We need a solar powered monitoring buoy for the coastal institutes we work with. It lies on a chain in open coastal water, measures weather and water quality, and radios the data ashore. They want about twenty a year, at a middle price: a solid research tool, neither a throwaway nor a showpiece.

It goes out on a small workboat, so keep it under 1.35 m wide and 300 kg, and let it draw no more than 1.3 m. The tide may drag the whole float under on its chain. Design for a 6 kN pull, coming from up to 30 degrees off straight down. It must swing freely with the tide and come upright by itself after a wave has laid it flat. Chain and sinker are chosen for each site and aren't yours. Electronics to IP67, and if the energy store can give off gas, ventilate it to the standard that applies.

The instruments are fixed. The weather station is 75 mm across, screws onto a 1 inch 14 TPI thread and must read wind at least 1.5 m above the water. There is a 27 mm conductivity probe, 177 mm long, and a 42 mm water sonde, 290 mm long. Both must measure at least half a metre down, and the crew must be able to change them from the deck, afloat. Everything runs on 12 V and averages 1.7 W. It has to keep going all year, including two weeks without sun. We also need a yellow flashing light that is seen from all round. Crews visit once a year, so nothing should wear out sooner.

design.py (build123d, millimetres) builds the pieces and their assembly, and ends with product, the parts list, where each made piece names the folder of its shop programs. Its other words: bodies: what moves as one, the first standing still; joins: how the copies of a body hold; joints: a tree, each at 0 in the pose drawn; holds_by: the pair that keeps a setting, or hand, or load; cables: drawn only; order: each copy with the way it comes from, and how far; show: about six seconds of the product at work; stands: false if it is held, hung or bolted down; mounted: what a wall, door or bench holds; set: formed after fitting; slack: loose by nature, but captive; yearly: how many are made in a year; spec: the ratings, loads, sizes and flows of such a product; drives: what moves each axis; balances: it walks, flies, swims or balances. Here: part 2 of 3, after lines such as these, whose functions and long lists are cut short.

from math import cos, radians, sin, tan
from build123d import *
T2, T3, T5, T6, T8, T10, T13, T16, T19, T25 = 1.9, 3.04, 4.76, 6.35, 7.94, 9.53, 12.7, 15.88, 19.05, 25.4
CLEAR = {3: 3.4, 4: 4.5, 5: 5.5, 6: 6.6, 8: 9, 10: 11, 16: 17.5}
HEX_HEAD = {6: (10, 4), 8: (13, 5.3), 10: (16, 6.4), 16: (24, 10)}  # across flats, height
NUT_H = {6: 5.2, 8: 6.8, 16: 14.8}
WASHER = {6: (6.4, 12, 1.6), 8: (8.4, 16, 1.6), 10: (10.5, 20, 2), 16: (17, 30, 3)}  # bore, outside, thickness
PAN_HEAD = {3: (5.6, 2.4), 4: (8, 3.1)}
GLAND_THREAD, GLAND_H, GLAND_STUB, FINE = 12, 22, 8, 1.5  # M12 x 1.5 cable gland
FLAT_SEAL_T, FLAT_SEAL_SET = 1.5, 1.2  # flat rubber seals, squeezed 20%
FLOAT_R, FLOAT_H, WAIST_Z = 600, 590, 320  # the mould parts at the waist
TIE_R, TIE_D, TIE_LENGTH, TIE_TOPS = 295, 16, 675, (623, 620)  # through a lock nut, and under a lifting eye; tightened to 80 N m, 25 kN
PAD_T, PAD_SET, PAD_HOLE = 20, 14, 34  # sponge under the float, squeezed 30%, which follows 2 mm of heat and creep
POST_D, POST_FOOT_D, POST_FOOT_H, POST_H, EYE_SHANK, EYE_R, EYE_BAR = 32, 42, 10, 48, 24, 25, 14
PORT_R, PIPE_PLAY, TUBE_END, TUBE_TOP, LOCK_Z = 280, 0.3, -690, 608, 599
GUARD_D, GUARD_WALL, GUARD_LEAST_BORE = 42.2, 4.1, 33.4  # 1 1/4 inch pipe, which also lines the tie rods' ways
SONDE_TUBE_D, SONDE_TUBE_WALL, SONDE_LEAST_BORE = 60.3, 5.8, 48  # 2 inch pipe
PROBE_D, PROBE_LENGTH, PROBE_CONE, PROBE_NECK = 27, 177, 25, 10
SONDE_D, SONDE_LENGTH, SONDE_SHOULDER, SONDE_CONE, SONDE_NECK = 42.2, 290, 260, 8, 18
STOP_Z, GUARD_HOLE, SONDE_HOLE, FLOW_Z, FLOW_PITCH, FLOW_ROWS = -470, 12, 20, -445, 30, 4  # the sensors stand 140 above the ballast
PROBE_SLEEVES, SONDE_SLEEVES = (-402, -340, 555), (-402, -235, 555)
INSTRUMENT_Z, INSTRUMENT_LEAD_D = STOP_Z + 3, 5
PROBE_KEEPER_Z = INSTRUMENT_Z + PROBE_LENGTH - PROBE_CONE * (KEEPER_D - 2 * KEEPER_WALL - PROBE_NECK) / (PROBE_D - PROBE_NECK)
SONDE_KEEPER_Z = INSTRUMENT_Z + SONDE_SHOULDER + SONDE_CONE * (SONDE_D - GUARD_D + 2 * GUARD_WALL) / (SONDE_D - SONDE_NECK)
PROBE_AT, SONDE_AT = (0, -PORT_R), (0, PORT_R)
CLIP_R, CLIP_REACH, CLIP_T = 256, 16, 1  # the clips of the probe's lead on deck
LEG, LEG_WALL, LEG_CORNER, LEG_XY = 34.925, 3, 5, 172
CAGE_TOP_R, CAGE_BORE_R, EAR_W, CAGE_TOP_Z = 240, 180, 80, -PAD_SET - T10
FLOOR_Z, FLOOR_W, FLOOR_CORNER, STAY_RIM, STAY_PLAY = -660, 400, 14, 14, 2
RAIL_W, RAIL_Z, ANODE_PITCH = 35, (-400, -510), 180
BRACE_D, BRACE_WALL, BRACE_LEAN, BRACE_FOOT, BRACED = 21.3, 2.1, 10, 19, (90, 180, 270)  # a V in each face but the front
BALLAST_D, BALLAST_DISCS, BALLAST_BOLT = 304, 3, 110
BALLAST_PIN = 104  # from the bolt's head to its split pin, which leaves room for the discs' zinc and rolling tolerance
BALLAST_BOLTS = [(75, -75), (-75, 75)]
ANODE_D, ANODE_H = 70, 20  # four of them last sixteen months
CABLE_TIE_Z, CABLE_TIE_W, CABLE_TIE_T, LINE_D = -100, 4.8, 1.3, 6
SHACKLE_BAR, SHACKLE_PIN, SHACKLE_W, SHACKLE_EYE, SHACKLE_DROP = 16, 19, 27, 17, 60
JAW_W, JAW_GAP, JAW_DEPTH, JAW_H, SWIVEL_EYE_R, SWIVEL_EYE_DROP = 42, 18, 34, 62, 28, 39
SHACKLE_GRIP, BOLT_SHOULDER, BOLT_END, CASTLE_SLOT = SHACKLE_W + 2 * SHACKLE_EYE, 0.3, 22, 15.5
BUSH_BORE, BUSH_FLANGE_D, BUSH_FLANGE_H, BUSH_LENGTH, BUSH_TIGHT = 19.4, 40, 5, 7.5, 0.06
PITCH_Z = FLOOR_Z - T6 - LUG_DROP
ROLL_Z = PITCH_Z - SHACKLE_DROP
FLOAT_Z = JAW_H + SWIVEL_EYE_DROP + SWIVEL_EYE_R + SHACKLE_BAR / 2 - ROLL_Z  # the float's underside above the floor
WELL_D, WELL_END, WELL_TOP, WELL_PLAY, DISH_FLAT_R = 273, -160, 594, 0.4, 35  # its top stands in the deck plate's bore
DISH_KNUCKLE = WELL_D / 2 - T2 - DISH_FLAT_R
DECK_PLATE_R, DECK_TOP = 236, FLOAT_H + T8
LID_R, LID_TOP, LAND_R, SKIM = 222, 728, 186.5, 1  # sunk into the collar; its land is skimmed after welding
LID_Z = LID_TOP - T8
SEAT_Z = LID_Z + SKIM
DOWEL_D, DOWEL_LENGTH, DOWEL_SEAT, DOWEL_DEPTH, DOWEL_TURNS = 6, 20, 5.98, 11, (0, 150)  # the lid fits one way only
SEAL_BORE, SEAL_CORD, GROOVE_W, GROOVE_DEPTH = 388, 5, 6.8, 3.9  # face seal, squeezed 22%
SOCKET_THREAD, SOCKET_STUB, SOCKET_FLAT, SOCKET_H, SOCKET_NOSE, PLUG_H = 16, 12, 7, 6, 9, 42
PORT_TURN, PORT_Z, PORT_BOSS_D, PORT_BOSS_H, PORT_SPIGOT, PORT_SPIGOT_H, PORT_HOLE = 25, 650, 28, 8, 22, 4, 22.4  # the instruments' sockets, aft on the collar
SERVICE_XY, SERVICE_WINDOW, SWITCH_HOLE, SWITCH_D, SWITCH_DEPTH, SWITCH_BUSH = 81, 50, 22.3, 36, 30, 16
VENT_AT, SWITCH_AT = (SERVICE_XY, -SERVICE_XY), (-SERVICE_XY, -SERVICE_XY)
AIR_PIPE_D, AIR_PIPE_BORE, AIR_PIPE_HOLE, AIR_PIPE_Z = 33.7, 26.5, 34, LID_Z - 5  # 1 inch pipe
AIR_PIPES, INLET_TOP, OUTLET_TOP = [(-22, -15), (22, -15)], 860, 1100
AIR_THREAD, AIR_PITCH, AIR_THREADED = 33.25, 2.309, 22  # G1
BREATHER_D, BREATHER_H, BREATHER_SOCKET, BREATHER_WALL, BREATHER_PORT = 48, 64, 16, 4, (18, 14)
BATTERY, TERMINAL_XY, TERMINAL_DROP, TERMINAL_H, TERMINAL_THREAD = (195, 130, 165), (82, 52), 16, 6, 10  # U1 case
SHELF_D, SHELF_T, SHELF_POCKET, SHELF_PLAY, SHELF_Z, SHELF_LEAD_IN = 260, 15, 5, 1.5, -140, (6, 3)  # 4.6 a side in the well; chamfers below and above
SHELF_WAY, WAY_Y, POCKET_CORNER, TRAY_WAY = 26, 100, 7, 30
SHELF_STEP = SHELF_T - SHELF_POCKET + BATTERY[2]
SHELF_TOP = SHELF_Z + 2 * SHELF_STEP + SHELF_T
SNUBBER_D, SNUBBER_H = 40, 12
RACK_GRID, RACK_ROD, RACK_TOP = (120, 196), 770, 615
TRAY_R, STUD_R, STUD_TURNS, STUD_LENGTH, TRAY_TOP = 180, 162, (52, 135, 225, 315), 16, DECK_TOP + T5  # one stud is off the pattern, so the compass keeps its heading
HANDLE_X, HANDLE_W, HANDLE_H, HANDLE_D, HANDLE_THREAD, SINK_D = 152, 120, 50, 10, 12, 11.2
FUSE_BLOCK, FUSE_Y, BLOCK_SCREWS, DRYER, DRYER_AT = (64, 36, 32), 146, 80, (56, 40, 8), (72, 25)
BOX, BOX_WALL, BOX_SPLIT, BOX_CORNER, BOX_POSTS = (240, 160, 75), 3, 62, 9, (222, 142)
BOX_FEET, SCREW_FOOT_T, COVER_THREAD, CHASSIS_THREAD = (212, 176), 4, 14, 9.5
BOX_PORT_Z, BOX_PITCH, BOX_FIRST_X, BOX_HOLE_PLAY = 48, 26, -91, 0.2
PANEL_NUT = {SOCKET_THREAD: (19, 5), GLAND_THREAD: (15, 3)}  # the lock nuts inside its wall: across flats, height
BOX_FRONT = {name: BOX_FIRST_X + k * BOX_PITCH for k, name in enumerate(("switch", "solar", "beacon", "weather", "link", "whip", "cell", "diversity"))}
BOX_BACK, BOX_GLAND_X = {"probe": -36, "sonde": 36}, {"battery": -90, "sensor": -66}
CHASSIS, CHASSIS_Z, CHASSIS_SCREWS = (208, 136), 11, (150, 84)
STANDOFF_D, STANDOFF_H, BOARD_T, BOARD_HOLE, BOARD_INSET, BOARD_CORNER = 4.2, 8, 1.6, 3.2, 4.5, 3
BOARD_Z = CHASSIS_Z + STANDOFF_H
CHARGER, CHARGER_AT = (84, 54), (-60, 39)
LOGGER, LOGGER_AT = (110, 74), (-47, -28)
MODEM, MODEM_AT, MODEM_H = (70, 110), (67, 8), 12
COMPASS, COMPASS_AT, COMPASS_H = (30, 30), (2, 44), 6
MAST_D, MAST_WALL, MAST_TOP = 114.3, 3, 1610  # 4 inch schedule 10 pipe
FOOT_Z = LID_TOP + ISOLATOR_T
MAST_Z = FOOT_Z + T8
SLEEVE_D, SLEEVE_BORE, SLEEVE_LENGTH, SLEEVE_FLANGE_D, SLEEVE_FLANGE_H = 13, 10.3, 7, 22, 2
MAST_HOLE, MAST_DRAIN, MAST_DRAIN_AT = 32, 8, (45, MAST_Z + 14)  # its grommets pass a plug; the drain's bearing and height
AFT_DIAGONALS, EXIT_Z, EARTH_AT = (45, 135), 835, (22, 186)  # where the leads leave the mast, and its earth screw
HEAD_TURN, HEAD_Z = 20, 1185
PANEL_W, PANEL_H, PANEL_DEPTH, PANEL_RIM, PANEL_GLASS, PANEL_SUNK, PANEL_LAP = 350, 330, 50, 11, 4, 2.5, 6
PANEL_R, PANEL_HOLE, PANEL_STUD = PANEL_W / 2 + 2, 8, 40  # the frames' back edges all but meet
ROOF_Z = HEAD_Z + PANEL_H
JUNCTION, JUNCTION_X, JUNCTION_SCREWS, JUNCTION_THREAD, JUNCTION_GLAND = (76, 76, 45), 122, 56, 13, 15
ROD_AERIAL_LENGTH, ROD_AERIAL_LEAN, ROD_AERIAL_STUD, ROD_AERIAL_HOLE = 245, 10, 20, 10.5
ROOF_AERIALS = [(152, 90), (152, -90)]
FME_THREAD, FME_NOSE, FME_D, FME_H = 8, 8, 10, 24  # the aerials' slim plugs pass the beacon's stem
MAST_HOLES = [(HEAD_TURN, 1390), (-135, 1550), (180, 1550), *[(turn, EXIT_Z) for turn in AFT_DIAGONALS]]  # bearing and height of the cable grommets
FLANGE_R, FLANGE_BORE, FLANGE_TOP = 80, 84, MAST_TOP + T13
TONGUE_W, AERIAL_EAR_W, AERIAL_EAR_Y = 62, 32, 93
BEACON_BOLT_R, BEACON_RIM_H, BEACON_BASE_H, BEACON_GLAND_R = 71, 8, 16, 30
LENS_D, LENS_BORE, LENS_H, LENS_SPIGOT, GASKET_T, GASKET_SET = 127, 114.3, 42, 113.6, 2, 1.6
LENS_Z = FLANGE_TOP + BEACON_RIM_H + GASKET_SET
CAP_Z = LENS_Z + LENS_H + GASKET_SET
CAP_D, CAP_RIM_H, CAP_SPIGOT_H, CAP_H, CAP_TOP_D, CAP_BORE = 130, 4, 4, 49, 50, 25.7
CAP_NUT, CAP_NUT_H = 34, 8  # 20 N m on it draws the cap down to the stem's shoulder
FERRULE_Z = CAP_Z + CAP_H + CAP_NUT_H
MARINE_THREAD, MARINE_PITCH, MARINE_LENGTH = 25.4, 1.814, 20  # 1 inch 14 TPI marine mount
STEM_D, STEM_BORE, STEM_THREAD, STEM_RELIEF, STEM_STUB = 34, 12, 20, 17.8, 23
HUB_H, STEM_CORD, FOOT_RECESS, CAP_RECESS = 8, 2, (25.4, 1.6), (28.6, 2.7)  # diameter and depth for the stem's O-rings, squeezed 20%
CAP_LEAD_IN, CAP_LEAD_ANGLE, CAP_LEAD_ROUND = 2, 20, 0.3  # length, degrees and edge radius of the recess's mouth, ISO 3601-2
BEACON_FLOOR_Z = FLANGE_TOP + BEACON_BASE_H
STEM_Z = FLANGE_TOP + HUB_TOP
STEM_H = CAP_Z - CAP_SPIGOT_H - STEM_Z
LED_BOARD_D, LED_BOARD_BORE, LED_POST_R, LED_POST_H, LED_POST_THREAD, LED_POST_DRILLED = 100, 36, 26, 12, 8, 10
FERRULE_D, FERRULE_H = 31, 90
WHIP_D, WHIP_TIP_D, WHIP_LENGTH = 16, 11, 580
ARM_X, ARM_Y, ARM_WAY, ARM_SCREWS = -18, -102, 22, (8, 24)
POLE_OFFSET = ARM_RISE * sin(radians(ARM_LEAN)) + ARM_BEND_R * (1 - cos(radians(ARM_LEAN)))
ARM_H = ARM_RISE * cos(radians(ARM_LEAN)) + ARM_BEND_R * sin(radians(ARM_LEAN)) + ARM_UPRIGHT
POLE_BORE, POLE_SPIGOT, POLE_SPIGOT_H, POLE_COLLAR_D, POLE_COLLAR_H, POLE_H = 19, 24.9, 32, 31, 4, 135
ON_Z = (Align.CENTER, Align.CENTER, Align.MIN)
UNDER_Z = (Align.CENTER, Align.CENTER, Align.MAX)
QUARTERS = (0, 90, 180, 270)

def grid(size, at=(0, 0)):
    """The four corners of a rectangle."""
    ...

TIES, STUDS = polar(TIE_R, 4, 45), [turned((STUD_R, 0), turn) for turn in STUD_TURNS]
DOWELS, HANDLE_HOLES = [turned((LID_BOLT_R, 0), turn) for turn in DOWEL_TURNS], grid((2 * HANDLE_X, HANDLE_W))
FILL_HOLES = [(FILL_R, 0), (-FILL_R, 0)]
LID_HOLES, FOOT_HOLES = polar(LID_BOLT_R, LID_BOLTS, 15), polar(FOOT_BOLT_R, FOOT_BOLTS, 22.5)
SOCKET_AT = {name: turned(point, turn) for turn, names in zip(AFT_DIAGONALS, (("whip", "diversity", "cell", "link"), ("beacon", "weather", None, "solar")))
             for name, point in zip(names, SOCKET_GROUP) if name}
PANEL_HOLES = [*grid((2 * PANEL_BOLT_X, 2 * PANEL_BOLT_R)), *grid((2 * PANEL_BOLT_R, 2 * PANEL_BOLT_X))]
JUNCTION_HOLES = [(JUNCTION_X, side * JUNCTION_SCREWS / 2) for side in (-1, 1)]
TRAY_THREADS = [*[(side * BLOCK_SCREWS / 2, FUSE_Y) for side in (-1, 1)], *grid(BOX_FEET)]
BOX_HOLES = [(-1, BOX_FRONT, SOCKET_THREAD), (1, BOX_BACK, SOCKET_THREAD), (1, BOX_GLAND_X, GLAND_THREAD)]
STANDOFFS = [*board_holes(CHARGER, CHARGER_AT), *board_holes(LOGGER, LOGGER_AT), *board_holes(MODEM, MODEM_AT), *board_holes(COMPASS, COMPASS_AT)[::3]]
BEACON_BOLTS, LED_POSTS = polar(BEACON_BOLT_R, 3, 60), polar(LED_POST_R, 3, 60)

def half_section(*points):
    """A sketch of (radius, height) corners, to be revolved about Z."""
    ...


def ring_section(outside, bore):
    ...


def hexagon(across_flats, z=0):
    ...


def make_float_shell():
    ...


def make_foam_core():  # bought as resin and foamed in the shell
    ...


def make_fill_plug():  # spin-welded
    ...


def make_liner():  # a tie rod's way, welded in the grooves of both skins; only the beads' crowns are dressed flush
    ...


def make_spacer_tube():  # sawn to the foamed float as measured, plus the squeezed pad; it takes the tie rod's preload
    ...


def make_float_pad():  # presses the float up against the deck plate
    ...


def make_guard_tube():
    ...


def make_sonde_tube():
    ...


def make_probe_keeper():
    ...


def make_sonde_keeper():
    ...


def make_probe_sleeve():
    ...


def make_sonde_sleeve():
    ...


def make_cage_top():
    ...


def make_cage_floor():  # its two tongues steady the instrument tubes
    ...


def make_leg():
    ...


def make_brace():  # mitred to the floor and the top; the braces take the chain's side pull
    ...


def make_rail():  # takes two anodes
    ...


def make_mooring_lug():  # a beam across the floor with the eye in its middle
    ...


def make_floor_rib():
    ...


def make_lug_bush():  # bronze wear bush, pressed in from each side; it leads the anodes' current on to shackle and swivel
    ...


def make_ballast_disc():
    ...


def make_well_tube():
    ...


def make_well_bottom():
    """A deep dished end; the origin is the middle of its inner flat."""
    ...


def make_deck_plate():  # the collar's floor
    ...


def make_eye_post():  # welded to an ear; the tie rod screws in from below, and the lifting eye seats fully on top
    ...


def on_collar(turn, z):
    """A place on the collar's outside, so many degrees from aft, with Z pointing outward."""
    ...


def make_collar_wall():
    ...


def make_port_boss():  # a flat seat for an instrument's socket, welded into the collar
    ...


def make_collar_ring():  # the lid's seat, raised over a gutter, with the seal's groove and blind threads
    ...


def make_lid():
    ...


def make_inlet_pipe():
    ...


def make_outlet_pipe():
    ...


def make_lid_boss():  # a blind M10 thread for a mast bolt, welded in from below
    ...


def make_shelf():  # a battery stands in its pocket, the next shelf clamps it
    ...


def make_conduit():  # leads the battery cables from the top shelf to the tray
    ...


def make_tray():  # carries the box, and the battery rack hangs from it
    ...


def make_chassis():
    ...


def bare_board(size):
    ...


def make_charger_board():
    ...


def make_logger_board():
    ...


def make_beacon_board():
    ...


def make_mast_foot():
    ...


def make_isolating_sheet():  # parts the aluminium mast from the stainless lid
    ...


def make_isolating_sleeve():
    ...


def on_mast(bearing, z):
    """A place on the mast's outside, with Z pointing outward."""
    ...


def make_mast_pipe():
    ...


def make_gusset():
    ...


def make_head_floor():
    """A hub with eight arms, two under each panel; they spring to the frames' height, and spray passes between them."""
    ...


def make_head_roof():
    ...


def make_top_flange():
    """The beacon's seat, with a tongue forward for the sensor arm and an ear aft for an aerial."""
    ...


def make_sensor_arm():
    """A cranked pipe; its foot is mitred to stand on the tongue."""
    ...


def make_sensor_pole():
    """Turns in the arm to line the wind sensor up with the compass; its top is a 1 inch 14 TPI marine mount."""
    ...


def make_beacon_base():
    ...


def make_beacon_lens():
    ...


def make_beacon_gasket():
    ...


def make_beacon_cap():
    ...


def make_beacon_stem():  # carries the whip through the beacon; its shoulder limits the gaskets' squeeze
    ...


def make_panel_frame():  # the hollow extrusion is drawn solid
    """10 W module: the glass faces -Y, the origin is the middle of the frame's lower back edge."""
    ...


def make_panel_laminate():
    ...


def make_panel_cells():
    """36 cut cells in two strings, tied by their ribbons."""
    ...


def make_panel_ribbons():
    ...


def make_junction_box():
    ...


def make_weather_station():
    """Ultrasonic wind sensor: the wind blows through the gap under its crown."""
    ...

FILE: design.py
def make_whip_ferrule():
    r, socket = FERRULE_D / 2, MARINE_LENGTH + 3
    with BuildPart() as ferrule:
        revolve(half_section((0, socket), (MARINE_THREAD / 2, socket), (MARINE_THREAD / 2, 0), (r, 0), (r, FERRULE_H - 4), (r - 4, FERRULE_H), (0, FERRULE_H)))
        with Locations((0, 0, socket)):
            Cylinder(FME_THREAD / 2, FME_NOSE, align=UNDER_Z)
    return ferrule.part


def make_whip():
    with BuildPart() as whip:
        Cone(WHIP_D / 2, WHIP_TIP_D / 2, WHIP_LENGTH, align=ON_Z)
        fillet(whip.edges().sort_by(Axis.Z)[-1], 4)
    return whip.part


def make_rod_aerial():
    knuckle = 24
    with BuildPart() as aerial:
        revolve(half_section((0, -ROD_AERIAL_STUD), (5, -ROD_AERIAL_STUD), (5, 0), (10, 0), (10, 6), (7, 10), (7, knuckle + 4), (0, knuckle + 4)))
        with Locations(Location((0, 0, knuckle), (0, ROD_AERIAL_LEAN, 0))):
            Cone(6, 4, ROD_AERIAL_LENGTH - knuckle, align=ON_Z)
        with Locations((0, 0, -ROD_AERIAL_STUD)):
            Cylinder(FME_THREAD / 2, FME_NOSE, align=UNDER_Z)
    return aerial.part


def make_aerial_plug():
    bore, r = FME_THREAD / 2, FME_D / 2
    with BuildPart() as plug:
        revolve(half_section((2.6, -FME_NOSE), (bore, -FME_NOSE), (bore, 0), (r, 0), (r, -FME_H / 2), (3.5, -FME_H), (2.6, -FME_H)))
    return plug.part


def make_battery():
    with BuildPart() as battery:
        Box(*BATTERY, align=ON_Z)
        fillet(battery.edges().filter_by(Axis.Z), POCKET_CORNER)
        with Locations((0, TERMINAL_XY[1], BATTERY[2])), GridLocations(2 * TERMINAL_XY[0], 0, 2, 1):  # sunken terminals
            Box(34, 30, TERMINAL_DROP, align=UNDER_Z, mode=Mode.SUBTRACT)
            with Locations((0, 0, -TERMINAL_DROP)):
                Cylinder(7, TERMINAL_H, align=ON_Z)
            with Locations((0, 0, TERMINAL_H - TERMINAL_DROP)):
                Hole(3, TERMINAL_THREAD)
    return battery.part


def on_terminal(size, drop):
    """A small housing on a tongue that the terminal's bolt clamps."""
    with BuildPart() as unit:
        with BuildSketch(), Locations((0, 6)):
            SlotCenterToCenter(12, 12, rotation=90)
        extrude(amount=WASHER[6][2])
        Hole(WASHER[6][0] / 2)
        with Locations((0, 15, -drop)):
            Box(*size, align=(Align.CENTER, Align.MIN, Align.MIN))
    return unit.part


def make_terminal_fuse():
    return on_terminal((30, 17, 14), 8)


def make_battery_sensor():
    return on_terminal((6, 11, 6), 0)


def make_snubber():  # steadies the rack against the well
    with BuildPart() as snubber:
        extrude(ring_section(SNUBBER_D, CLEAR[8]), SNUBBER_H)
        chamfer(snubber.edges().filter_by(GeomType.CIRCLE).group_by(SortBy.RADIUS)[-1], SNUBBER_H / 3)
    return snubber.part


def make_rack_handle():  # one for each of two people
    with BuildPart() as handle:
        with BuildLine(Plane.XZ) as path:
            FilletPolyline((-HANDLE_W / 2, 0), (-HANDLE_W / 2, HANDLE_H), (HANDLE_W / 2, HANDLE_H), (HANDLE_W / 2, 0), radius=15)
        with BuildSketch(), Locations((-HANDLE_W / 2, 0)):
            Circle(HANDLE_D / 2)
        sweep(path=path.line)
        with GridLocations(HANDLE_W, 0, 2, 1):
            Hole(2.5, HANDLE_THREAD + 2)
    return handle.part


def make_hoist_eye():  # DIN 582 M8
    with BuildPart() as eye:
        Cone(10, 7, 8, align=ON_Z)
        with Locations(Plane.XZ), Locations((0, 18.5)):
            Torus(14, 4)
        Hole(4, 18)
    return eye.part


def make_fuse_block():
    with BuildPart() as block:
        Box(*FUSE_BLOCK, align=ON_Z)
        fillet(block.edges().filter_by(Axis.Z), 4)
        with BuildSketch():
            SlotCenterToCenter(BLOCK_SCREWS, 14)
        extrude(amount=SCREW_FOOT_T)
        with GridLocations(BLOCK_SCREWS, 0, 2, 1):
            Hole(CLEAR[4] / 2)
    return block.part


def make_desiccant():  # stuck inside the box's cover
    with BuildPart() as pack:
        Box(*DRYER, align=UNDER_Z)
        fillet(pack.edges().filter_by(Axis.Z), 4)
    return pack.part


def box_rim():
    """The electronics box's wall with its corner posts."""
    with BuildSketch() as room:
        Rectangle(BOX[0] - 2 * BOX_WALL, BOX[1] - 2 * BOX_WALL)
        with Locations(*grid(BOX_POSTS)):
            RectangleRounded(13, 13, 3, mode=Mode.SUBTRACT)
    with BuildSketch() as rim:
        RectangleRounded(*BOX[:2], BOX_CORNER)
        add(room.sketch, mode=Mode.SUBTRACT)
    return rim.sketch


def box_tub(height):
    """One half of the electronics box, open upward."""
    with BuildPart() as tub:
        with BuildSketch():
            RectangleRounded(*BOX[:2], BOX_CORNER)
        extrude(amount=BOX_WALL)
        extrude(box_rim(), height)
    return tub.part


def make_box_gasket():
    with BuildPart() as gasket:
        extrude(box_rim(), FLAT_SEAL_T)
        with Locations(*grid(BOX_POSTS)):
            Hole(2)
    return gasket.part


def on_box(side, x):
    """A place on the box's front (-1) or back (1), with Z pointing outward."""
    return Pos(x, side * BOX[1] / 2, BOX_PORT_Z) * Rot(-90 * side, 0, 0)


def make_box():
    tub = box_tub(BOX_SPLIT)
    with BuildPart() as box:
        add(tub)
        with Locations(*grid(CHASSIS_SCREWS)):
            Cylinder(5, CHASSIS_Z, align=ON_Z)
            with Locations((0, 0, CHASSIS_Z)):
                Hole(2, CHASSIS_THREAD)
        with Locations(*grid(BOX_POSTS)), Locations((0, 0, BOX_SPLIT)):
            Hole(2, COVER_THREAD)
        with Locations(*grid(BOX_FEET)):
            Box(16, 18, SCREW_FOOT_T, align=ON_Z)
            Hole(CLEAR[4] / 2)
        for side, places, d in BOX_HOLES:  # plain holes; a socket's has a flat that keeps it from turning
            with BuildSketch(*[Plane(on_box(side, x)) for x in places.values()]):
                Circle((d + BOX_HOLE_PLAY) / 2)
                if d == SOCKET_THREAD:
                    split(bisect_by=Plane.YZ.offset(SOCKET_FLAT + BOX_HOLE_PLAY / 2), keep=Keep.BOTTOM)
            extrude(amount=-BOX_WALL, mode=Mode.SUBTRACT)
    return box.part


def make_box_cover():
    tub = box_tub(BOX[2] - BOX_SPLIT - FLAT_SEAL_SET)
    with BuildPart() as cover:
        add(tub)
        with Locations(*grid(BOX_POSTS)):
            Hole(CLEAR[4] / 2)
    return cover.part


def make_modem():
    with BuildPart() as modem:
        extrude(bare_board(MODEM), BOARD_T)
        Box(MODEM[0] - 14, MODEM[1] - 22, MODEM_H, align=ON_Z)
    return modem.part


def make_compass():
    with BuildPart() as compass:
        extrude(bare_board(COMPASS), BOARD_T)
        Box(12, 12, COMPASS_H, align=ON_Z)
    return compass.part


def make_socket():  # bulkhead connector with an O-ring under its hexagon
    with BuildPart() as socket:
        Cylinder(SOCKET_THREAD / 2, SOCKET_STUB, align=UNDER_Z)
        split(bisect_by=Plane.YZ.offset(SOCKET_FLAT), keep=Keep.BOTTOM)
        extrude(hexagon(19), SOCKET_H)
        Cylinder(6, SOCKET_H + SOCKET_NOSE, align=ON_Z)
    return socket.part


def make_panel_nut(d):
    with BuildPart() as nut:
        extrude(hexagon(PANEL_NUT[d][0]), PANEL_NUT[d][1])
        Hole(d / 2)
    return nut.part


def make_plug():
    with BuildPart() as plug:
        revolve(half_section((3.1, SOCKET_NOSE), (6, SOCKET_NOSE), (6, 0), (8, 0), (8, 14), (7, 15), (7, 30), (4.5, PLUG_H), (3.1, PLUG_H)))
    return plug.part


def make_vent():
    with BuildPart() as vent:
        extrude(hexagon(17), 4)
        Cylinder(GLAND_THREAD / 2, 10, align=UNDER_Z)
        Cylinder(8, 12, align=ON_Z)
    return vent.part


def make_breather():  # air passes the screened ports under its hood; the float inside, which shuts it under water, is left out
    bore, socket, r, top = AIR_PIPE_BORE / 2, AIR_THREAD / 2, BREATHER_D / 2, BREATHER_H - BREATHER_SOCKET
    with BuildPart() as breather:
        revolve(half_section((socket, -BREATHER_SOCKET), (r - BREATHER_WALL, -BREATHER_SOCKET), (r, 0), (r, top - BREATHER_WALL), (r - BREATHER_WALL, top), (0, top),
                             (0, top - BREATHER_WALL), (r - BREATHER_WALL, top - BREATHER_WALL), (r - BREATHER_WALL, BREATHER_WALL), (bore, BREATHER_WALL), (bore, 0), (socket, 0)))
        with Locations((0, 0, BREATHER_WALL)), PolarLocations(0, 2, 45, 180):
            Box(2 * BREATHER_D, *BREATHER_PORT, align=ON_Z, mode=Mode.SUBTRACT)
    return breather.part


def make_switch_body():
    with BuildPart() as body:
        Cylinder(SWITCH_D / 2, SWITCH_DEPTH, align=UNDER_Z)
        Cylinder(11, SWITCH_BUSH, align=ON_Z)
    return body.part


def make_switch_nut():
    with BuildPart() as nut:
        extrude(hexagon(27), 5)
        Hole(11)
    return nut.part


def make_switch_knob():
    with BuildPart() as knob:
        Cylinder(10, 4, align=ON_Z)
        Box(20, 6, 13, align=ON_Z)
    return knob.part


def make_probe():
    r = PROBE_D / 2
    with BuildPart() as probe:
        revolve(half_section((0, 0), (r, 0), (r, PROBE_LENGTH - PROBE_CONE), (PROBE_NECK / 2, PROBE_LENGTH), (0, PROBE_LENGTH)))
        with Locations((0, 0, 25)):  # the measuring slot
            Box(8, 2 * PROBE_D, 34, mode=Mode.SUBTRACT)
    return probe.part


def make_sonde():
    r = SONDE_D / 2
    with BuildPart() as sonde:
        revolve(half_section((0, 0), (r, 0), (r, SONDE_SHOULDER), (SONDE_NECK / 2, SONDE_SHOULDER + SONDE_CONE), (7, SONDE_LENGTH), (0, SONDE_LENGTH)))
        with Locations((0, 0, 22)):  # windows of the sensor guard
            Box(12, 2 * SONDE_D, 30, mode=Mode.SUBTRACT)
            Box(2 * SONDE_D, 12, 30, mode=Mode.SUBTRACT)
    return sonde.part


def make_lead_clip():  # a P-clip whose loop lies toward -X
    loop = INSTRUMENT_LEAD_D / 2 + CLIP_T
    with BuildPart() as clip:
        with BuildSketch(Plane.XZ):
            with Locations((-CLIP_REACH, 0)):
                Rectangle(CLIP_REACH + 8, 2 * CLIP_T, align=Align.MIN)
            with Locations((-CLIP_REACH, loop)):
                Circle(loop)
                Circle(loop - CLIP_T, mode=Mode.SUBTRACT)
        extrude(amount=7.5, both=True)
        Hole(CLEAR[8] / 2)
    return clip.part


def make_anode():
    with BuildPart() as anode:
        Cone(ANODE_D / 2, ANODE_D / 2 - 8, ANODE_H, align=ON_Z)
        Hole(CLEAR[8] / 2)
    return anode.part


def make_shackle():  # the origin is the middle of its bolt, which lies along Y
    reach = (SHACKLE_W + SHACKLE_EYE) / 2
    crown = SHACKLE_DROP + (SHACKLE_PIN + SHACKLE_BAR) / 2 + 0.05
    with BuildPart() as shackle:
        with BuildLine(Plane.YZ) as path:
            bow = CenterArc((0, reach - crown), reach, 180, 180)
            Line((-reach, 0), bow @ 0)
            Line(bow @ 1, (reach, 0))
        with BuildSketch(), Locations((0, -reach)):
            Circle(SHACKLE_BAR / 2)
        sweep(path=path.line)
        with Locations(Plane.XZ.offset(-reach), Plane.XZ.offset(reach)):
            Cylinder(20, SHACKLE_EYE)
        with Locations(Plane.XZ):
            Hole(BUSH_BORE / 2)
    return shackle.part


def safety_bolt(grip):
    """Its nut tightens on the shoulder, clear of the eyes, and a split pin locks it."""
    with BuildPart() as bolt:
        extrude(hexagon(27), 11)
        Cylinder(SHACKLE_PIN / 2, grip + BOLT_SHOULDER, align=UNDER_Z)
        Cylinder(8, grip + BOLT_SHOULDER + BOLT_END, align=UNDER_Z)
        with Locations(Plane.XZ), Locations((0, -grip - BOLT_SHOULDER - CASTLE_SLOT)):
            Hole(2)
    return bolt.part


def make_shackle_bolt():
    return safety_bolt(SHACKLE_GRIP)


def make_swivel_bolt():
    return safety_bolt(JAW_W)


def make_swivel_jaw():  # the origin is the middle of its bolt, which lies along X
    with BuildPart() as jaw:
        with BuildSketch(Plane.YZ):
            Circle(19)
            Rectangle(38, JAW_H, align=(Align.CENTER, Align.MAX))
            Circle(BUSH_BORE / 2, mode=Mode.SUBTRACT)
        extrude(amount=JAW_W / 2, both=True)
        Box(JAW_GAP, JAW_W, 2 * JAW_DEPTH, mode=Mode.SUBTRACT)
        with Locations((0, 0, -JAW_H)):  # seat of the eye's headed shank
            Cylinder(10.1, 14, align=ON_Z, mode=Mode.SUBTRACT)
            with Locations((0, 0, 14)):
                Cylinder(15.2, 10.3, align=ON_Z, mode=Mode.SUBTRACT)
    return jaw.part


def make_swivel_eye():
    with BuildPart() as eye:
        revolve(half_section((0, -14), (10, -14), (15, -0.3), (10, -0.3), (10, 14), (15, 14), (15, 24), (0, 24)))
        with Locations(Plane.XZ), Locations((0, -SWIVEL_EYE_DROP)):
            Torus(SWIVEL_EYE_R, SHACKLE_BAR / 2)
    return eye.part


def make_eye_bolt():  # the fixed part of the swivelling eye
    with BuildPart() as bolt:
        revolve(half_section((0, -EYE_SHANK), (TIE_D / 2, -EYE_SHANK), (TIE_D / 2, 0), (POST_D / 2, 0), (POST_D / 2, 3), (9, 3), (9, 17), (12, 17), (12, 23), (0, 23)))
        extrude(hexagon(10, 23), -6, mode=Mode.SUBTRACT)
    return bolt.part


def make_lifting_eye():  # turns into line with its sling; two legs from a 700 mm spreader pass the panels
    with BuildPart() as eye:
        with Locations((0, 0, 3.1)):
            Cylinder(POST_D / 2, 13.8, align=ON_Z)
        with Locations(Plane.YZ), Locations((0, EYE_R + 12)):
            Torus(EYE_R, EYE_BAR / 2)
        with Locations((0, 0, 16.9)):
            Hole(9.1, 14)
            Cylinder(12.3, EYE_R, align=ON_Z, mode=Mode.SUBTRACT)
    return eye.part


def grommet(hole, wall):
    """Its upper lip lies on z = 0."""
    r, lip = hole / 2, hole / 2 + 1.5
    with BuildPart() as ring:
        revolve(half_section((r - 3, -wall - 2), (lip, -wall - 2), (lip, -wall), (r, -wall), (r, 0), (lip, 0), (lip, 2), (r - 3, 2)))
    return ring.part


def make_mast_grommet():  # its groove takes up the pipe's curve
    return grommet(MAST_HOLE, MAST_WALL + 3)


def make_cable_bush():  # snaps into the tongue from below, under the sensor arm
    r, bore, barb = ARM_WAY / 2 - 0.1, ARM_WAY / 2 - 1.3, ARM_WAY / 2 + 0.5
    with BuildPart() as bush:
        revolve(half_section((bore, -2), (r + 2, -2), (r + 2, 0), (r, 0), (r, T13 + 0.3), (barb, T13 + 0.3), (r - 0.4, T13 + 3), (bore, T13 + 3)))
        with Locations((0, 0, 2)), PolarLocations(0, 3, 0, 180):
            Box(2 * ARM_WAY, 2, 2 * T13, align=ON_Z, mode=Mode.SUBTRACT)
    return bush.part


def make_tray_grommet():
    return grommet(TRAY_WAY, T5)


def make_o_ring(bore, cord):
    with BuildPart() as ring:
        Torus((bore + cord) / 2, cord / 2)
    return ring.part


def make_flat_seal(outside, bore):  # the origin lies on the face that it seals
    with BuildPart() as seal:
        extrude(ring_section(outside, bore).moved(Pos(0, 0, (FLAT_SEAL_SET - FLAT_SEAL_T) / 2)), FLAT_SEAL_T)
    return seal.part


def make_cable_tie():  # round a leg and the line that lies on its +X face
    corner = LEG / 2 - LEG_CORNER
    with BuildPart() as tie:
        for grown, mode in ((CABLE_TIE_T, Mode.ADD), (0, Mode.SUBTRACT)):
            with BuildSketch():
                Polygon((-corner, -corner), (corner, -corner), (corner + LINE_D, 0), (corner, corner), (-corner, corner), align=None)
                offset(amount=LEG_CORNER + grown)
            extrude(amount=CABLE_TIE_W / 2, both=True, mode=mode)
    return tie.part


# ---------------------------------------------------------------- Standard parts

def make_gland():
    with BuildPart() as gland:
        revolve(half_section((0, -GLAND_STUB), (6, -GLAND_STUB), (6, 5.5), (8.35, 5.5), (8.35, 17), (6, GLAND_H), (0, GLAND_H)))
        extrude(hexagon(15), 3.5)
        Hole(3.3)
    return gland.part


def make_hex_bolt(d, length, pin_at=None):
    with BuildPart() as bolt:
        extrude(hexagon(HEX_HEAD[d][0]), HEX_HEAD[d][1])
        Cylinder(d / 2, length, align=UNDER_Z)
        if pin_at:
            with Locations(Plane.XZ), Locations((0, -pin_at)):
                Hole(2)
    return bolt.part


def make_cap_screw(d, length):
    head, key = {6: (10, 5), 8: (13, 6)}[d]
    with BuildPart() as screw:
        Cylinder(head / 2, d, align=ON_Z)
        Cylinder(d / 2, length, align=UNDER_Z)
        extrude(hexagon(key, d), -0.55 * d, mode=Mode.SUBTRACT)
    return screw.part


def make_pan_screw(d, length):
    head, height = PAN_HEAD[d]
    with BuildPart() as screw:
        Cylinder(head / 2, height, align=ON_Z)
        fillet(screw.edges().sort_by(Axis.Z)[-1], height / 2)
        Cylinder(d / 2, length, align=UNDER_Z)
        with Locations((0, 0, height)), PolarLocations(0, 2, 0, 180):
            Box(0.9 * d, 0.2 * d, height, mode=Mode.SUBTRACT)
    return screw.part


def make_sunk_screw(d, length):
    with BuildPart() as screw:
        revolve(half_section((0, 0), (SINK_D / 2, 0), (d / 2, (d - SINK_D) / 2), (d / 2, -length), (0, -length)))
        extrude(hexagon(3), -2, mode=Mode.SUBTRACT)
    return screw.part


def make_dowel():
    with BuildPart() as dowel:
        Cylinder(DOWEL_D / 2, DOWEL_LENGTH, align=ON_Z)
        chamfer(dowel.edges().filter_by(GeomType.CIRCLE), 0.6)
    return dowel.part


def make_cap_nut():
    with BuildPart() as nut:
        extrude(hexagon(CAP_NUT), CAP_NUT_H)
        Hole(MARINE_THREAD / 2)
    return nut.part


def make_set_screw(d, length):
    with BuildPart() as screw:
        Cylinder(d / 2, length, align=UNDER_Z)
        extrude(hexagon(d / 2), -2, mode=Mode.SUBTRACT)
    return screw.part


def make_rod(d, length):
    with BuildPart() as rod:
        Cylinder(d / 2, length, align=UNDER_Z)
    return rod.part


def make_nut(d, height=None):
    with BuildPart() as nut:
        extrude(hexagon(HEX_HEAD[d][0]), height or NUT_H[d])
        Hole(d / 2)
    return nut.part


def make_lock_nut(d):
    with BuildPart() as nut:
        extrude(hexagon(HEX_HEAD[d][0]), NUT_H[d])
        Cylinder(0.45 * HEX_HEAD[d][0], NUT_H[d] + 0.3 * d, align=ON_Z)
        Hole(d / 2)
    return nut.part


def make_castle_nut():  # DIN 935 M16
    with BuildPart() as nut:
        extrude(hexagon(HEX_HEAD[16][0]), 13)
        Cylinder(11, 19, align=ON_Z)
        Hole(8)
        with Locations((0, 0, 13)), PolarLocations(0, 3, 90, 180):
            Box(30, 4.5, 6, align=ON_Z, mode=Mode.SUBTRACT)
    return nut.part


def make_split_pin():  # ISO 1234 4 x 32, its legs spread round the nut's crown
    with BuildPart() as pin:
        Cylinder(1.95, 25, align=UNDER_Z)
        with Locations(*[Location((0, 0, -24), (0, spread, 0)) for spread in (-60, 60)]):
            Cylinder(1.3, 8, align=UNDER_Z)
        with Locations(Plane.XZ), Locations((0, 3)):
            Cylinder(3.7, 3)
            Hole(1.7)
    return pin.part


def make_washer(d):
    with BuildPart() as washer:
        extrude(ring_section(WASHER[d][1], WASHER[d][0]), WASHER[d][2])
    return washer.part


def make_standoff():
    with BuildPart() as standoff:
        extrude(ring_section(STANDOFF_D, 3), STANDOFF_H)
    return standoff.part


def make_led_post():
    with BuildPart() as post:
        extrude(hexagon(5.5), LED_POST_H)
        Cylinder(1.5, 6, align=UNDER_Z)
        with Locations((0, 0, LED_POST_H)):
            Hole(1.5, 7)
    return post.part


# ---------------------------------------------------------------- Places

HULL = Pos(0, 0, FLOAT_Z)
HEAD = HULL * Rot(0, 0, HEAD_TURN)
IN_BOX = HULL * Pos(0, 0, TRAY_TOP)
FLIP = Rot(180, 0, 0)
UPRIGHT = Rot(90, 0, 0)  # stands a flat piece up, its thickness toward -Y
W6, W8, W10, W16 = (WASHER[d][2] for d in (6, 8, 10, 16))


def level(z, points=((0, 0),), frame=HULL):
    """Places at one height."""
    return [frame * Pos(x, y, z) for x, y in points]


def at(z, frame=HULL):
    return frame * Pos(0, 0, z)


def on_rail(z):
    """The middle of a rail, with Z pointing out of the cage."""
    return HULL * Pos(0, -LEG_XY, z) * UPRIGHT


def cross_bolts(point, d):
    """The heads of the stop bolt and the deck bolt of an instrument tube."""
    return [HULL * Pos(point[0] + d / 2, point[1], z) * Rot(0, 90, 0) for z in (STOP_Z, LOCK_Z)]


BRACES = [HULL * Rot(0, 0, turn) * Pos(0, -LEG_XY, FLOOR_Z) * Rot(0, 0, half) * Pos(BRACE_FOOT, 0) * Rot(0, BRACE_LEAN, 0) for turn in BRACED for half in (0, 180)]
ANODES = [on_rail(z) * Pos(side * ANODE_PITCH / 2, 0, T5 / 2) for z in RAIL_Z for side in (-1, 1)]
BALLAST_TOP = FLOOR_Z + BALLAST_DISCS * T25
SHACKLE_BOLT = at(PITCH_Z) * UPRIGHT * Pos(0, 0, SHACKLE_GRIP / 2) * Rot(0, 0, 90)
SWIVEL_BOLT = at(ROLL_Z) * Rot(0, 90, 0) * Pos(0, 0, JAW_W / 2)
CASTLE_NUTS = [*level(BALLAST_TOP + W16, BALLAST_BOLTS), *[bolt * Pos(0, 0, -grip - BOLT_SHOULDER) * FLIP for bolt, grip in ((SHACKLE_BOLT, SHACKLE_GRIP), (SWIVEL_BOLT, JAW_W))]]
SPLIT_PINS = [*level(FLOOR_Z - T6 + BALLAST_PIN, BALLAST_BOLTS), *[nut * Pos(0, 0, CASTLE_SLOT) for nut in CASTLE_NUTS[len(BALLAST_BOLTS):]]]
PROBE_STOPS, SONDE_STOPS = cross_bolts(PROBE_AT, GUARD_D), cross_bolts(SONDE_AT, SONDE_TUBE_D)
CLIPS = [HULL * Rot(0, 0, turn) * Pos(CLIP_R, 0, DECK_TOP) for turn in (225, 135)]
EYES = level(DECK_TOP + POST_H, TIES[1::2])
BREATHERS = [HULL * Pos(x, y, z) for (x, y), z in zip(AIR_PIPES, (INLET_TOP, OUTLET_TOP))]
RACK, SWITCH_Z = grid(RACK_GRID), LID_Z - FLAT_SEAL_SET
GLAND_SEAT = HULL * Pos(BEACON_GLAND_R, 0, FLANGE_TOP) * FLIP

BATTERY_Z = [SHELF_Z + SHELF_T - SHELF_POCKET + k * SHELF_STEP for k in range(2)]
TERMINAL_Z = [z + BATTERY[2] - TERMINAL_DROP + TERMINAL_H for z in BATTERY_Z]
MINUS, PLUS = ([HULL * Pos(side * TERMINAL_XY[0], TERMINAL_XY[1], z) for z in TERMINAL_Z] for side in (-1, 1))
PORT_BOSSES = {name: HULL * on_collar(turn, PORT_Z) for name, turn in (("probe", PORT_TURN), ("sonde", -PORT_TURN))}
ON_HULL = {**{name: HULL * Pos(x, y, LID_TOP) for name, (x, y) in SOCKET_AT.items()}, **{name: boss * Pos(0, 0, PORT_BOSS_H) for name, boss in PORT_BOSSES.items()}}
ON_BOX = {name: IN_BOX * on_box(side, x) for side, places, d in BOX_HOLES for name, x in places.items()}
BOX_GLANDS = [ON_BOX[name] for name in BOX_GLAND_X]
RODS, ON_SOCKET, INSIDE_WALL = ("cell", "diversity", "link"), Pos(0, 0, SOCKET_H), Pos(0, 0, -BOX_WALL) * FLIP * Rot(0, 0, 30)
BUS, SOLAR, BEACON, RADIO, COAX = ([wall[name] for wall in (ON_HULL, ON_BOX) for name in names] for names in (("weather", "probe", "sonde"), ("solar",), ("beacon",), ("whip",), RODS))
PANELS = [HEAD * Rot(0, 0, turn) * Pos(0, -PANEL_R, HEAD_Z) for turn in QUARTERS]
PANEL_TOPS, PANEL_FEET = level(ROOF_Z + T5, PANEL_HOLES, HEAD), [p * FLIP for p in level(HEAD_Z - T5, PANEL_HOLES, HEAD)]
AERIALS = [*[p * Rot(0, 0, 180 - HEAD_TURN) for p in level(ROOF_Z + T5, ROOF_AERIALS, HEAD)], HULL * Pos(0, AERIAL_EAR_Y, FLANGE_TOP)]
ARM = HULL * Pos(ARM_X, ARM_Y, FLANGE_TOP)
POLE = ARM * Pos(POLE_OFFSET, 0, ARM_H)
AERIAL_PLUGS = [*[p * Pos(0, 0, -ROD_AERIAL_STUD) for p in AERIALS], at(FERRULE_Z + MARINE_LENGTH + 3)]

if __name__ == "__main__":
    washer = {d: make_washer(d) for d in WASHER}
    lock_nut = {d: make_lock_nut(d) for d in NUT_H}
    gland, socket, plug, m3_screw = make_gland(), make_socket(), make_plug(), make_pan_screw(3, 6)

    def placed(piece, places, then=Location()):
        return [place * then * piece for place in places]

    assembly = Compound(children=[
        at(ROLL_Z - JAW_H) * make_swivel_eye(),  # Swivel eye-1
        at(ROLL_Z) * make_swivel_jaw(),  # Swivel jaw-1
        SWIVEL_BOLT * make_swivel_bolt(),  # Swivel bolt-1
        at(PITCH_Z) * make_shackle(),  # Shackle-1
        SHACKLE_BOLT * make_shackle_bolt(),  # Shackle bolt-1

        at(FLOOR_Z - T6) * make_cage_floor(),  # Cage floor-1
        at(PITCH_Z) * UPRIGHT * Pos(0, 0, -T16 / 2) * make_mooring_lug(),  # Mooring lug-1
        *placed(make_floor_rib(), [at(FLOOR_Z - T6) * Rot(0, 0, turn) for turn in (90, 270)], UPRIGHT * Pos(T16 / 2, 0, -T8 / 2)),  # Floor rib
        *placed(make_leg(), level(FLOOR_Z, grid((2 * LEG_XY, 2 * LEG_XY)))),  # Leg
        *placed(make_brace(), BRACES),  # Brace
        *placed(make_rail(), [on_rail(z) for z in RAIL_Z], Pos(0, 0, -T5 / 2)),  # Rail
        at(CAGE_TOP_Z) * make_cage_top(),  # Cage top-1
        *placed(make_lug_bush(), [at(PITCH_Z) * Rot(turn, 0, 0) for turn in (-90, 90)], Pos(0, 0, -T16 / 2)),  # Lug bush
        *placed(make_ballast_disc(), [at(FLOOR_Z + k * T25) for k in range(BALLAST_DISCS)]),  # Ballast disc
        *placed(make_hex_bolt(16, BALLAST_BOLT, BALLAST_PIN), level(FLOOR_Z - T6, BALLAST_BOLTS), FLIP),  # Ballast bolt
        *placed(washer[16], level(BALLAST_TOP, BALLAST_BOLTS)),  # Ballast washer
        *placed(make_castle_nut(), CASTLE_NUTS),  # Castle nut
        *placed(make_split_pin(), SPLIT_PINS, UPRIGHT * Pos(0, 0, 12.5)),  # Split pin
        *placed(make_anode(), ANODES),  # Anode
        *placed(make_hex_bolt(8, 35), ANODES, Pos(0, 0, ANODE_H)),  # Anode bolt
        *placed(lock_nut[8], ANODES, Pos(0, 0, -T5) * FLIP),  # Anode nut
        *placed(make_cable_tie(), [HULL * Pos(side * LEG_XY, -LEG_XY, CABLE_TIE_Z) * Rot(0, 0, turn) for side, turn in ((-1, 0), (1, 180))]),  # Cable tie

        HULL * make_float_shell(),  # Float shell-1
        HULL * make_foam_core(),  # Foam core-1
        *placed(make_fill_plug(), level(0, FILL_HOLES)),  # Fill plug
        *placed(make_liner(), level(0, TIES)),  # Liner
        HULL * Pos(*PROBE_AT, TUBE_END) * make_guard_tube(),  # Guard tube-1
        HULL * Pos(*SONDE_AT, TUBE_END) * make_sonde_tube(),  # Sonde tube-1
        at(-(PAD_SET + PAD_T) / 2) * make_float_pad(),  # Float pad-1
        *placed(make_spacer_tube(), level(-PAD_SET, TIES)),  # Spacer tube
        *placed(make_rod(TIE_D, TIE_LENGTH), [HULL * Pos(x, y, z) for (x, y), z in zip(TIES, 2 * TIE_TOPS)]),  # Tie rod
        *placed(washer[16], level(DECK_TOP, TIES[0::2]) + level(CAGE_TOP_Z - W16, TIES)),  # Tie washer
        *placed(lock_nut[16], level(CAGE_TOP_Z - W16, TIES), FLIP),  # Tie lock nut
        *placed(lock_nut[16], level(DECK_TOP + W16, TIES[0::2])),  # Deck nut
        *placed(make_eye_post(), level(DECK_TOP, TIES[1::2])),  # Eye post
        *placed(make_eye_bolt(), EYES),  # Eye bolt
        *placed(make_lifting_eye(), EYES),  # Lifting eye

        HULL * Pos(*PROBE_AT, INSTRUMENT_Z) * make_probe(),  # Probe-1
        HULL * Pos(*PROBE_AT, PROBE_KEEPER_Z) * make_probe_keeper(),  # Probe keeper-1
        *placed(make_probe_sleeve(), [HULL * Pos(*PROBE_AT, z) for z in PROBE_SLEEVES]),  # Probe sleeve
        *placed(make_hex_bolt(6, 55), PROBE_STOPS),  # Probe stop
        *placed(lock_nut[6], PROBE_STOPS, Pos(0, 0, -GUARD_D) * FLIP),  # Probe stop nut
        HULL * Pos(*SONDE_AT, INSTRUMENT_Z) * make_sonde(),  # Sonde-1
        HULL * Pos(*SONDE_AT, SONDE_KEEPER_Z) * make_sonde_keeper(),  # Sonde keeper-1
        *placed(make_sonde_sleeve(), [HULL * Pos(*SONDE_AT, z) for z in SONDE_SLEEVES]),  # Sonde sleeve
        *placed(make_hex_bolt(6, 70), SONDE_STOPS),  # Sonde stop
        *placed(lock_nut[6], SONDE_STOPS, Pos(0, 0, -SONDE_TUBE_D) * FLIP),  # Sonde stop nut
        *placed(make_lead_clip(), CLIPS),  # Lead clip
        *placed(lock_nut[8], CLIPS, Pos(0, 0, 2 * CLIP_T)),  # Clip nut

        at(WELL_END) * make_well_tube(),  # Well tube-1
        at(WELL_END - DISH_KNUCKLE) * make_well_bottom(),  # Well bottom-1
        at(FLOAT_H) * make_deck_plate(),  # Deck plate-1
        *placed(make_rod(8, STUD_LENGTH), level(DECK_TOP, STUDS) + CLIPS, Pos(0, 0, STUD_LENGTH)),  # Weld stud
        at(DECK_TOP) * make_collar_wall(),  # Collar wall-1
        *placed(make_port_boss(), PORT_BOSSES.values()),  # Port boss
        at(SEAT_Z) * make_collar_ring(),  # Collar ring-1
        *placed(make_dowel(), level(SEAT_Z - DOWEL_DEPTH, DOWELS)),  # Lid dowel

        *placed(make_shelf(), [at(SHELF_Z + k * SHELF_STEP) for k in range(3)]),  # Shelf
        *placed(make_battery(), [at(z) for z in BATTERY_Z]),  # Battery
        *placed(make_terminal_fuse(), PLUS),  # Terminal fuse
        MINUS[0] * washer[6],  # Terminal washer-1
        MINUS[1] * make_battery_sensor(),  # Battery sensor-1
        *placed(make_hex_bolt(6, 10), [MINUS[0], PLUS[0], MINUS[1], PLUS[1]], Pos(0, 0, W6)),  # Terminal bolt
        *placed(make_snubber(), level(SHELF_TOP, RACK)),  # Snubber
        HULL * Pos(0, WAY_Y, SHELF_TOP - SHELF_POCKET) * make_conduit(),  # Conduit-1
        *placed(make_rod(8, RACK_ROD), level(RACK_TOP, RACK)),  # Rack rod
        *placed(washer[8], level(SHELF_Z - W8, RACK) + level(SHELF_TOP + SNUBBER_H, RACK)),  # Rack washer
        *placed(lock_nut[8], [p * FLIP for p in level(SHELF_Z - W8, RACK)] + level(SHELF_TOP + SNUBBER_H + W8, RACK) + level(TRAY_TOP, RACK[1:3])),  # Rack lock nut
        *placed(make_hoist_eye(), level(TRAY_TOP, RACK[::3])),  # Hoist eye
        *placed(make_nut(8), level(DECK_TOP, RACK), FLIP),  # Rack nut
        at(DECK_TOP) * make_tray(),  # Tray-1
        IN_BOX * Pos(0, WAY_Y) * make_tray_grommet(),  # Tray grommet-1
        *placed(make_rack_handle(), level(0, [(-HANDLE_X, 0), (HANDLE_X, 0)], IN_BOX), Rot(0, 0, 90)),  # Rack handle
        *placed(make_sunk_screw(5, 16), level(DECK_TOP, HANDLE_HOLES), FLIP),  # Handle screw
        *placed(lock_nut[8], level(TRAY_TOP, STUDS)),  # Tray nut
        IN_BOX * Pos(0, FUSE_Y) * make_fuse_block(),  # Fuse block-1
        IN_BOX * Pos(*DRYER_AT, BOX[2] - BOX_WALL) * make_desiccant(),  # Desiccant-1
        IN_BOX * make_box(),  # Box-1
        *placed(make_pan_screw(4, 8), level(SCREW_FOOT_T, TRAY_THREADS, IN_BOX)),  # Tray screw
        *placed(gland, BOX_GLANDS, Pos(0, 0, FLAT_SEAL_SET)),  # Box gland
        *placed(make_panel_nut(GLAND_THREAD), BOX_GLANDS, INSIDE_WALL),  # Gland nut
        *placed(make_panel_nut(SOCKET_THREAD), [ON_BOX[name] for name in (*BOX_FRONT, *BOX_BACK)], INSIDE_WALL),  # Socket nut
        at(CHASSIS_Z, IN_BOX) * make_chassis(),  # Chassis-1
        *placed(make_standoff(), level(CHASSIS_Z, STANDOFFS, IN_BOX)),  # Standoff
        *placed(make_pan_screw(4, 10), level(CHASSIS_Z + T2, grid(CHASSIS_SCREWS), IN_BOX)),  # Chassis screw
        IN_BOX * Pos(*CHARGER_AT, BOARD_Z) * make_charger_board(),  # Charger board-1
        IN_BOX * Pos(*LOGGER_AT, BOARD_Z) * make_logger_board(),  # Logger board-1
        IN_BOX * Pos(*MODEM_AT, BOARD_Z) * make_modem(),  # Modem-1
        IN_BOX * Pos(*COMPASS_AT, BOARD_Z) * make_compass(),  # Compass-1
        *placed(m3_screw, level(BOARD_Z + BOARD_T, STANDOFFS, IN_BOX)),  # Board screw
        at(BOX_SPLIT + (FLAT_SEAL_SET - FLAT_SEAL_T) / 2, IN_BOX) * make_box_gasket(),  # Box gasket-1
        at(BOX[2], IN_BOX) * FLIP * make_box_cover(),  # Box cover-1
        *placed(make_pan_screw(4, 25), level(BOX[2], grid(BOX_POSTS), IN_BOX)),  # Cover screw

        at(SEAT_Z - GROOVE_DEPTH / 2) * make_o_ring(SEAL_BORE, SEAL_CORD),  # Lid seal-1
        at(LID_Z) * make_lid(),  # Lid-1
        BREATHERS[0] * make_inlet_pipe(),  # Inlet pipe-1
        BREATHERS[1] * make_outlet_pipe(),  # Outlet pipe-1
        *placed(make_breather(), BREATHERS),  # Breather
        *placed(make_lid_boss(), level(LID_TOP, FOOT_HOLES)),  # Lid boss
        *placed(washer[8], level(LID_TOP, LID_HOLES)),  # Lid washer
        *placed(make_cap_screw(8, 20), level(LID_TOP + W8, LID_HOLES)),  # Lid screw
        *placed(socket, BUS),  # Bulkhead socket
        *placed(socket, SOLAR),  # Solar socket
        *placed(socket, BEACON),  # Beacon socket
        ON_BOX["switch"] * socket,  # Switch socket-1
        *placed(socket, COAX[:3]),  # Coax socket
        *placed(socket, COAX[3:]),  # Modem socket
        RADIO[0] * socket,  # Whip socket-1
        RADIO[1] * socket,  # Radio socket-1
        *placed(plug, BUS, ON_SOCKET),  # Cable plug
        *placed(plug, SOLAR, ON_SOCKET),  # Solar plug
        *placed(plug, BEACON, ON_SOCKET),  # Beacon plug
        ON_BOX["switch"] * ON_SOCKET * plug,  # Switch plug-1
        *placed(plug, COAX, ON_SOCKET),  # Coax plug
        *placed(plug, RADIO, ON_SOCKET),  # Whip plug
        HULL * Pos(*VENT_AT, LID_TOP) * make_vent(),  # Relief vent-1
        HULL * Pos(*SWITCH_AT, SWITCH_Z) * make_flat_seal(SWITCH_D, 22),  # Switch gasket-1
        HULL * Pos(*SWITCH_AT, SWITCH_Z) * make_switch_body(),  # Main switch-1
        HULL * Pos(*SWITCH_AT, LID_TOP) * make_switch_nut(),  # Switch nut-1
        HULL * Pos(*SWITCH_AT, SWITCH_Z + SWITCH_BUSH) * make_switch_knob(),  # Switch knob-1

        at(LID_TOP) * make_isolating_sheet(),  # Isolating sheet-1
        at(FOOT_Z) * make_mast_foot(),  # Mast foot-1
        *placed(make_isolating_sleeve(), level(MAST_Z, FOOT_HOLES), FLIP),  # Isolating sleeve
        *placed(washer[10], level(MAST_Z + SLEEVE_FLANGE_H, FOOT_HOLES)),  # Mast washer
        *placed(make_hex_bolt(10, 30), level(MAST_Z + SLEEVE_FLANGE_H + W10, FOOT_HOLES)),  # Mast bolt
        HULL * Pos(*EARTH_AT, MAST_Z) * washer[6],  # Earth washer-1
        HULL * Pos(*EARTH_AT, MAST_Z + W6) * make_hex_bolt(6, 8),  # Earth screw-1
        at(MAST_Z) * make_mast_pipe(),  # Mast pipe-1
        *placed(make_gusset(), [at(MAST_Z) * Rot(0, 0, turn) for turn in QUARTERS], UPRIGHT * Pos(MAST_D / 2, 0, -T8 / 2)),  # Gusset
        *placed(make_mast_grommet(), [HULL * on_mast(*hole) for hole in MAST_HOLES]),  # Mast grommet
        at(HEAD_Z - T5, HEAD) * make_head_floor(),  # Head floor-1
        at(ROOF_Z, HEAD) * make_head_roof(),  # Head roof-1
        *placed(make_panel_frame(), PANELS),  # Panel frame
        *placed(make_panel_laminate(), PANELS),  # Panel laminate
        *placed(make_panel_cells(), PANELS),  # Panel cells
        *placed(make_panel_ribbons(), PANELS),  # Panel ribbons
        *placed(washer[6], PANEL_TOPS + PANEL_FEET),  # Panel washer
        *placed(make_hex_bolt(6, 16), PANEL_TOPS, Pos(0, 0, W6)),  # Panel bolt
        *placed(make_set_screw(6, PANEL_STUD), PANEL_FEET, Pos(0, 0, PANEL_STUD - T5 - PANEL_RIM + 1)),  # Panel stud
        *placed(lock_nut[6], PANEL_FEET, Pos(0, 0, W6)),  # Panel nut
        HEAD * Pos(JUNCTION_X, 0, ROOF_Z) * make_junction_box(),  # Junction box-1
        *placed(make_pan_screw(4, 16), level(ROOF_Z + T5, JUNCTION_HOLES, HEAD)),  # Junction screw
        *placed(make_rod_aerial(), AERIALS),  # Rod aerial
        *placed(make_aerial_plug(), AERIAL_PLUGS),  # Aerial plug
        *placed(make_nut(10, 5), [p * Pos(0, 0, -t) for p, t in zip(AERIALS, (T5, T5, T13))], FLIP),  # Aerial nut

        at(MAST_TOP) * make_top_flange(),  # Top flange-1
        ARM * make_sensor_arm(),  # Sensor arm-1
        HULL * Pos(ARM_X, ARM_Y, MAST_TOP) * make_cable_bush(),  # Cable bush-1
        POLE * make_sensor_pole(),  # Sensor pole-1
        *placed(make_set_screw(4, 5), [POLE * Pos(0, POLE_SPIGOT / 2 + 5, -drop) for drop in ARM_SCREWS], Rot(-90, 0, 0)),  # Set screw
        POLE * Pos(0, 0, POLE_H - MARINE_LENGTH) * make_weather_station(),  # Weather station-1
        at(FLANGE_TOP) * make_beacon_base(),  # Beacon base-1
        *placed(make_cap_screw(6, 30), level(FLANGE_TOP + BEACON_RIM_H, BEACON_BOLTS)),  # Beacon bolt
        *placed(lock_nut[6], level(MAST_TOP, BEACON_BOLTS), FLIP),  # Beacon nut
        *placed(make_flat_seal(17, GLAND_THREAD), [GLAND_SEAT, *BOX_GLANDS]),  # Gland washer
        GLAND_SEAT * Pos(0, 0, FLAT_SEAL_SET) * gland,  # Beacon gland-1
        at(STEM_Z) * make_beacon_stem(),  # Beacon stem-1
        at(STEM_Z - FOOT_RECESS[1] / 2) * make_o_ring(STEM_THREAD, STEM_CORD),  # Stem seal-1
        at(STEM_Z + STEM_H + CAP_LEAD_IN + CAP_RECESS[1] / 2) * make_o_ring(25, STEM_CORD),  # Cap seal-1
        *placed(make_led_post(), level(BEACON_FLOOR_Z, LED_POSTS)),  # Board post
        at(BEACON_FLOOR_Z + LED_POST_H) * make_beacon_board(),  # Beacon board-1
        *placed(m3_screw, level(BEACON_FLOOR_Z + LED_POST_H + BOARD_T, LED_POSTS)),  # Beacon board screw
        *placed(make_beacon_gasket(), [at(z - (GASKET_SET + GASKET_T) / 2) for z in (LENS_Z, CAP_Z)]),  # Beacon gasket
        at(LENS_Z) * make_beacon_lens(),  # Beacon lens-1
        at(CAP_Z) * make_beacon_cap(),  # Beacon cap-1
        at(CAP_Z + CAP_H) * make_cap_nut(),  # Cap nut-1
        at(FERRULE_Z) * make_whip_ferrule(),  # Whip ferrule-1
        at(FERRULE_Z + FERRULE_H) * make_whip(),  # Whip-1
    ])


# ---------------------------------------------------------------- Product

STAINLESS, ALUMINIUM, BAR_ALUMINIUM, ACETAL = "stainless steel 316", "aluminium 5052-H32", "aluminium 6061-T6", "acetal (POM)"
YELLOW, MAST_GREY, COLLAR_GREY, WELL_GREY, BRIGHT = "#ffbf00 plastic", "#c4c8cc paint", "#4a4c50 paint", "#6b747c paint", "stainless steel"
PANEL = "solar module 10 W 17.5 V, 36 cells, with blocking diode"
SWIVEL, SHACKLE = "jaw-and-eye swivel 16 mm, 316, working load 2 t", "safety dee shackle 16 mm, 316, working load 2 t"
ENCLOSURE, WHIP = "polycarbonate enclosure 240 x 160 x 75, IP67, gasketed cover", "glass-fibre marine UHF whip antenna, 1 inch 14 TPI ferrule with FME socket"
SWITCH, EYE = "rotary isolator switch, two poles, 32 V 20 A, IP67, ignition-protected", "swivelling eye bolt M16, 316, working load 1 t in any direction"
UP, DOWN, FORE, AFT, LEFT, RIGHT = (0, 0, 1), (0, 0, -1), (0, -1, 0), (0, 1, 0), (-1, 0, 0), (1, 0, 0)


def thread(male, d, pitch, start, end):
    """A thread between two points, or between two heights on the piece's axis."""
    start, end = ([0, 0, p] if isinstance(p, (int, float)) else list(p) for p in (start, end))
    return {"male": male, "d": d, "pitch": pitch, "from": start, "to": end}


def tapped(d, pitch, points, top, bottom):
    return [thread(False, d, pitch, (x, y, top), (x, y, bottom)) for x, y in points]


def made(name, material, finish, threads=()):
    return name, {"folder": name.lower().replace(" ", "_"), "material": material, "finish": finish, **({"threads": list(threads)} if threads else {})}


def bought(name, what, material, finish, grams=None, threads=()):
    return name, {"bought": what, "material": material, "finish": finish, **({"grams": grams} if grams else {}), **({"threads": list(threads)} if threads else {})}


def a4(name, what, finish=BRIGHT):
    """A stainless fastener."""
    return bought(name, what, STAINLESS, finish)


def each(name, first, last=None):
    """Copies 1 to first, or first to last."""
    return [f"{name}-{k}" for k in (range(first, last + 1) if last else range(1, first + 1))]


def put(copies, way=None, travel=None, **more):
    return {"put": [copies] if isinstance(copies, str) else copies, **({"from": list(way), "travel": travel} if way else {}), **more}


def group(name, *steps):
    return {"group": name, "steps": list(steps)}


def bearing(degrees):
    return cos(radians(degrees)), sin(radians(degrees)), 0


def joined(kind, copies, *others):
    return [[a, b, kind] for a in ([copies] if isinstance(copies, str) else copies) for b in others]


def within(frame, *points):
    return [(frame * Pos(*p)).position for p in points]
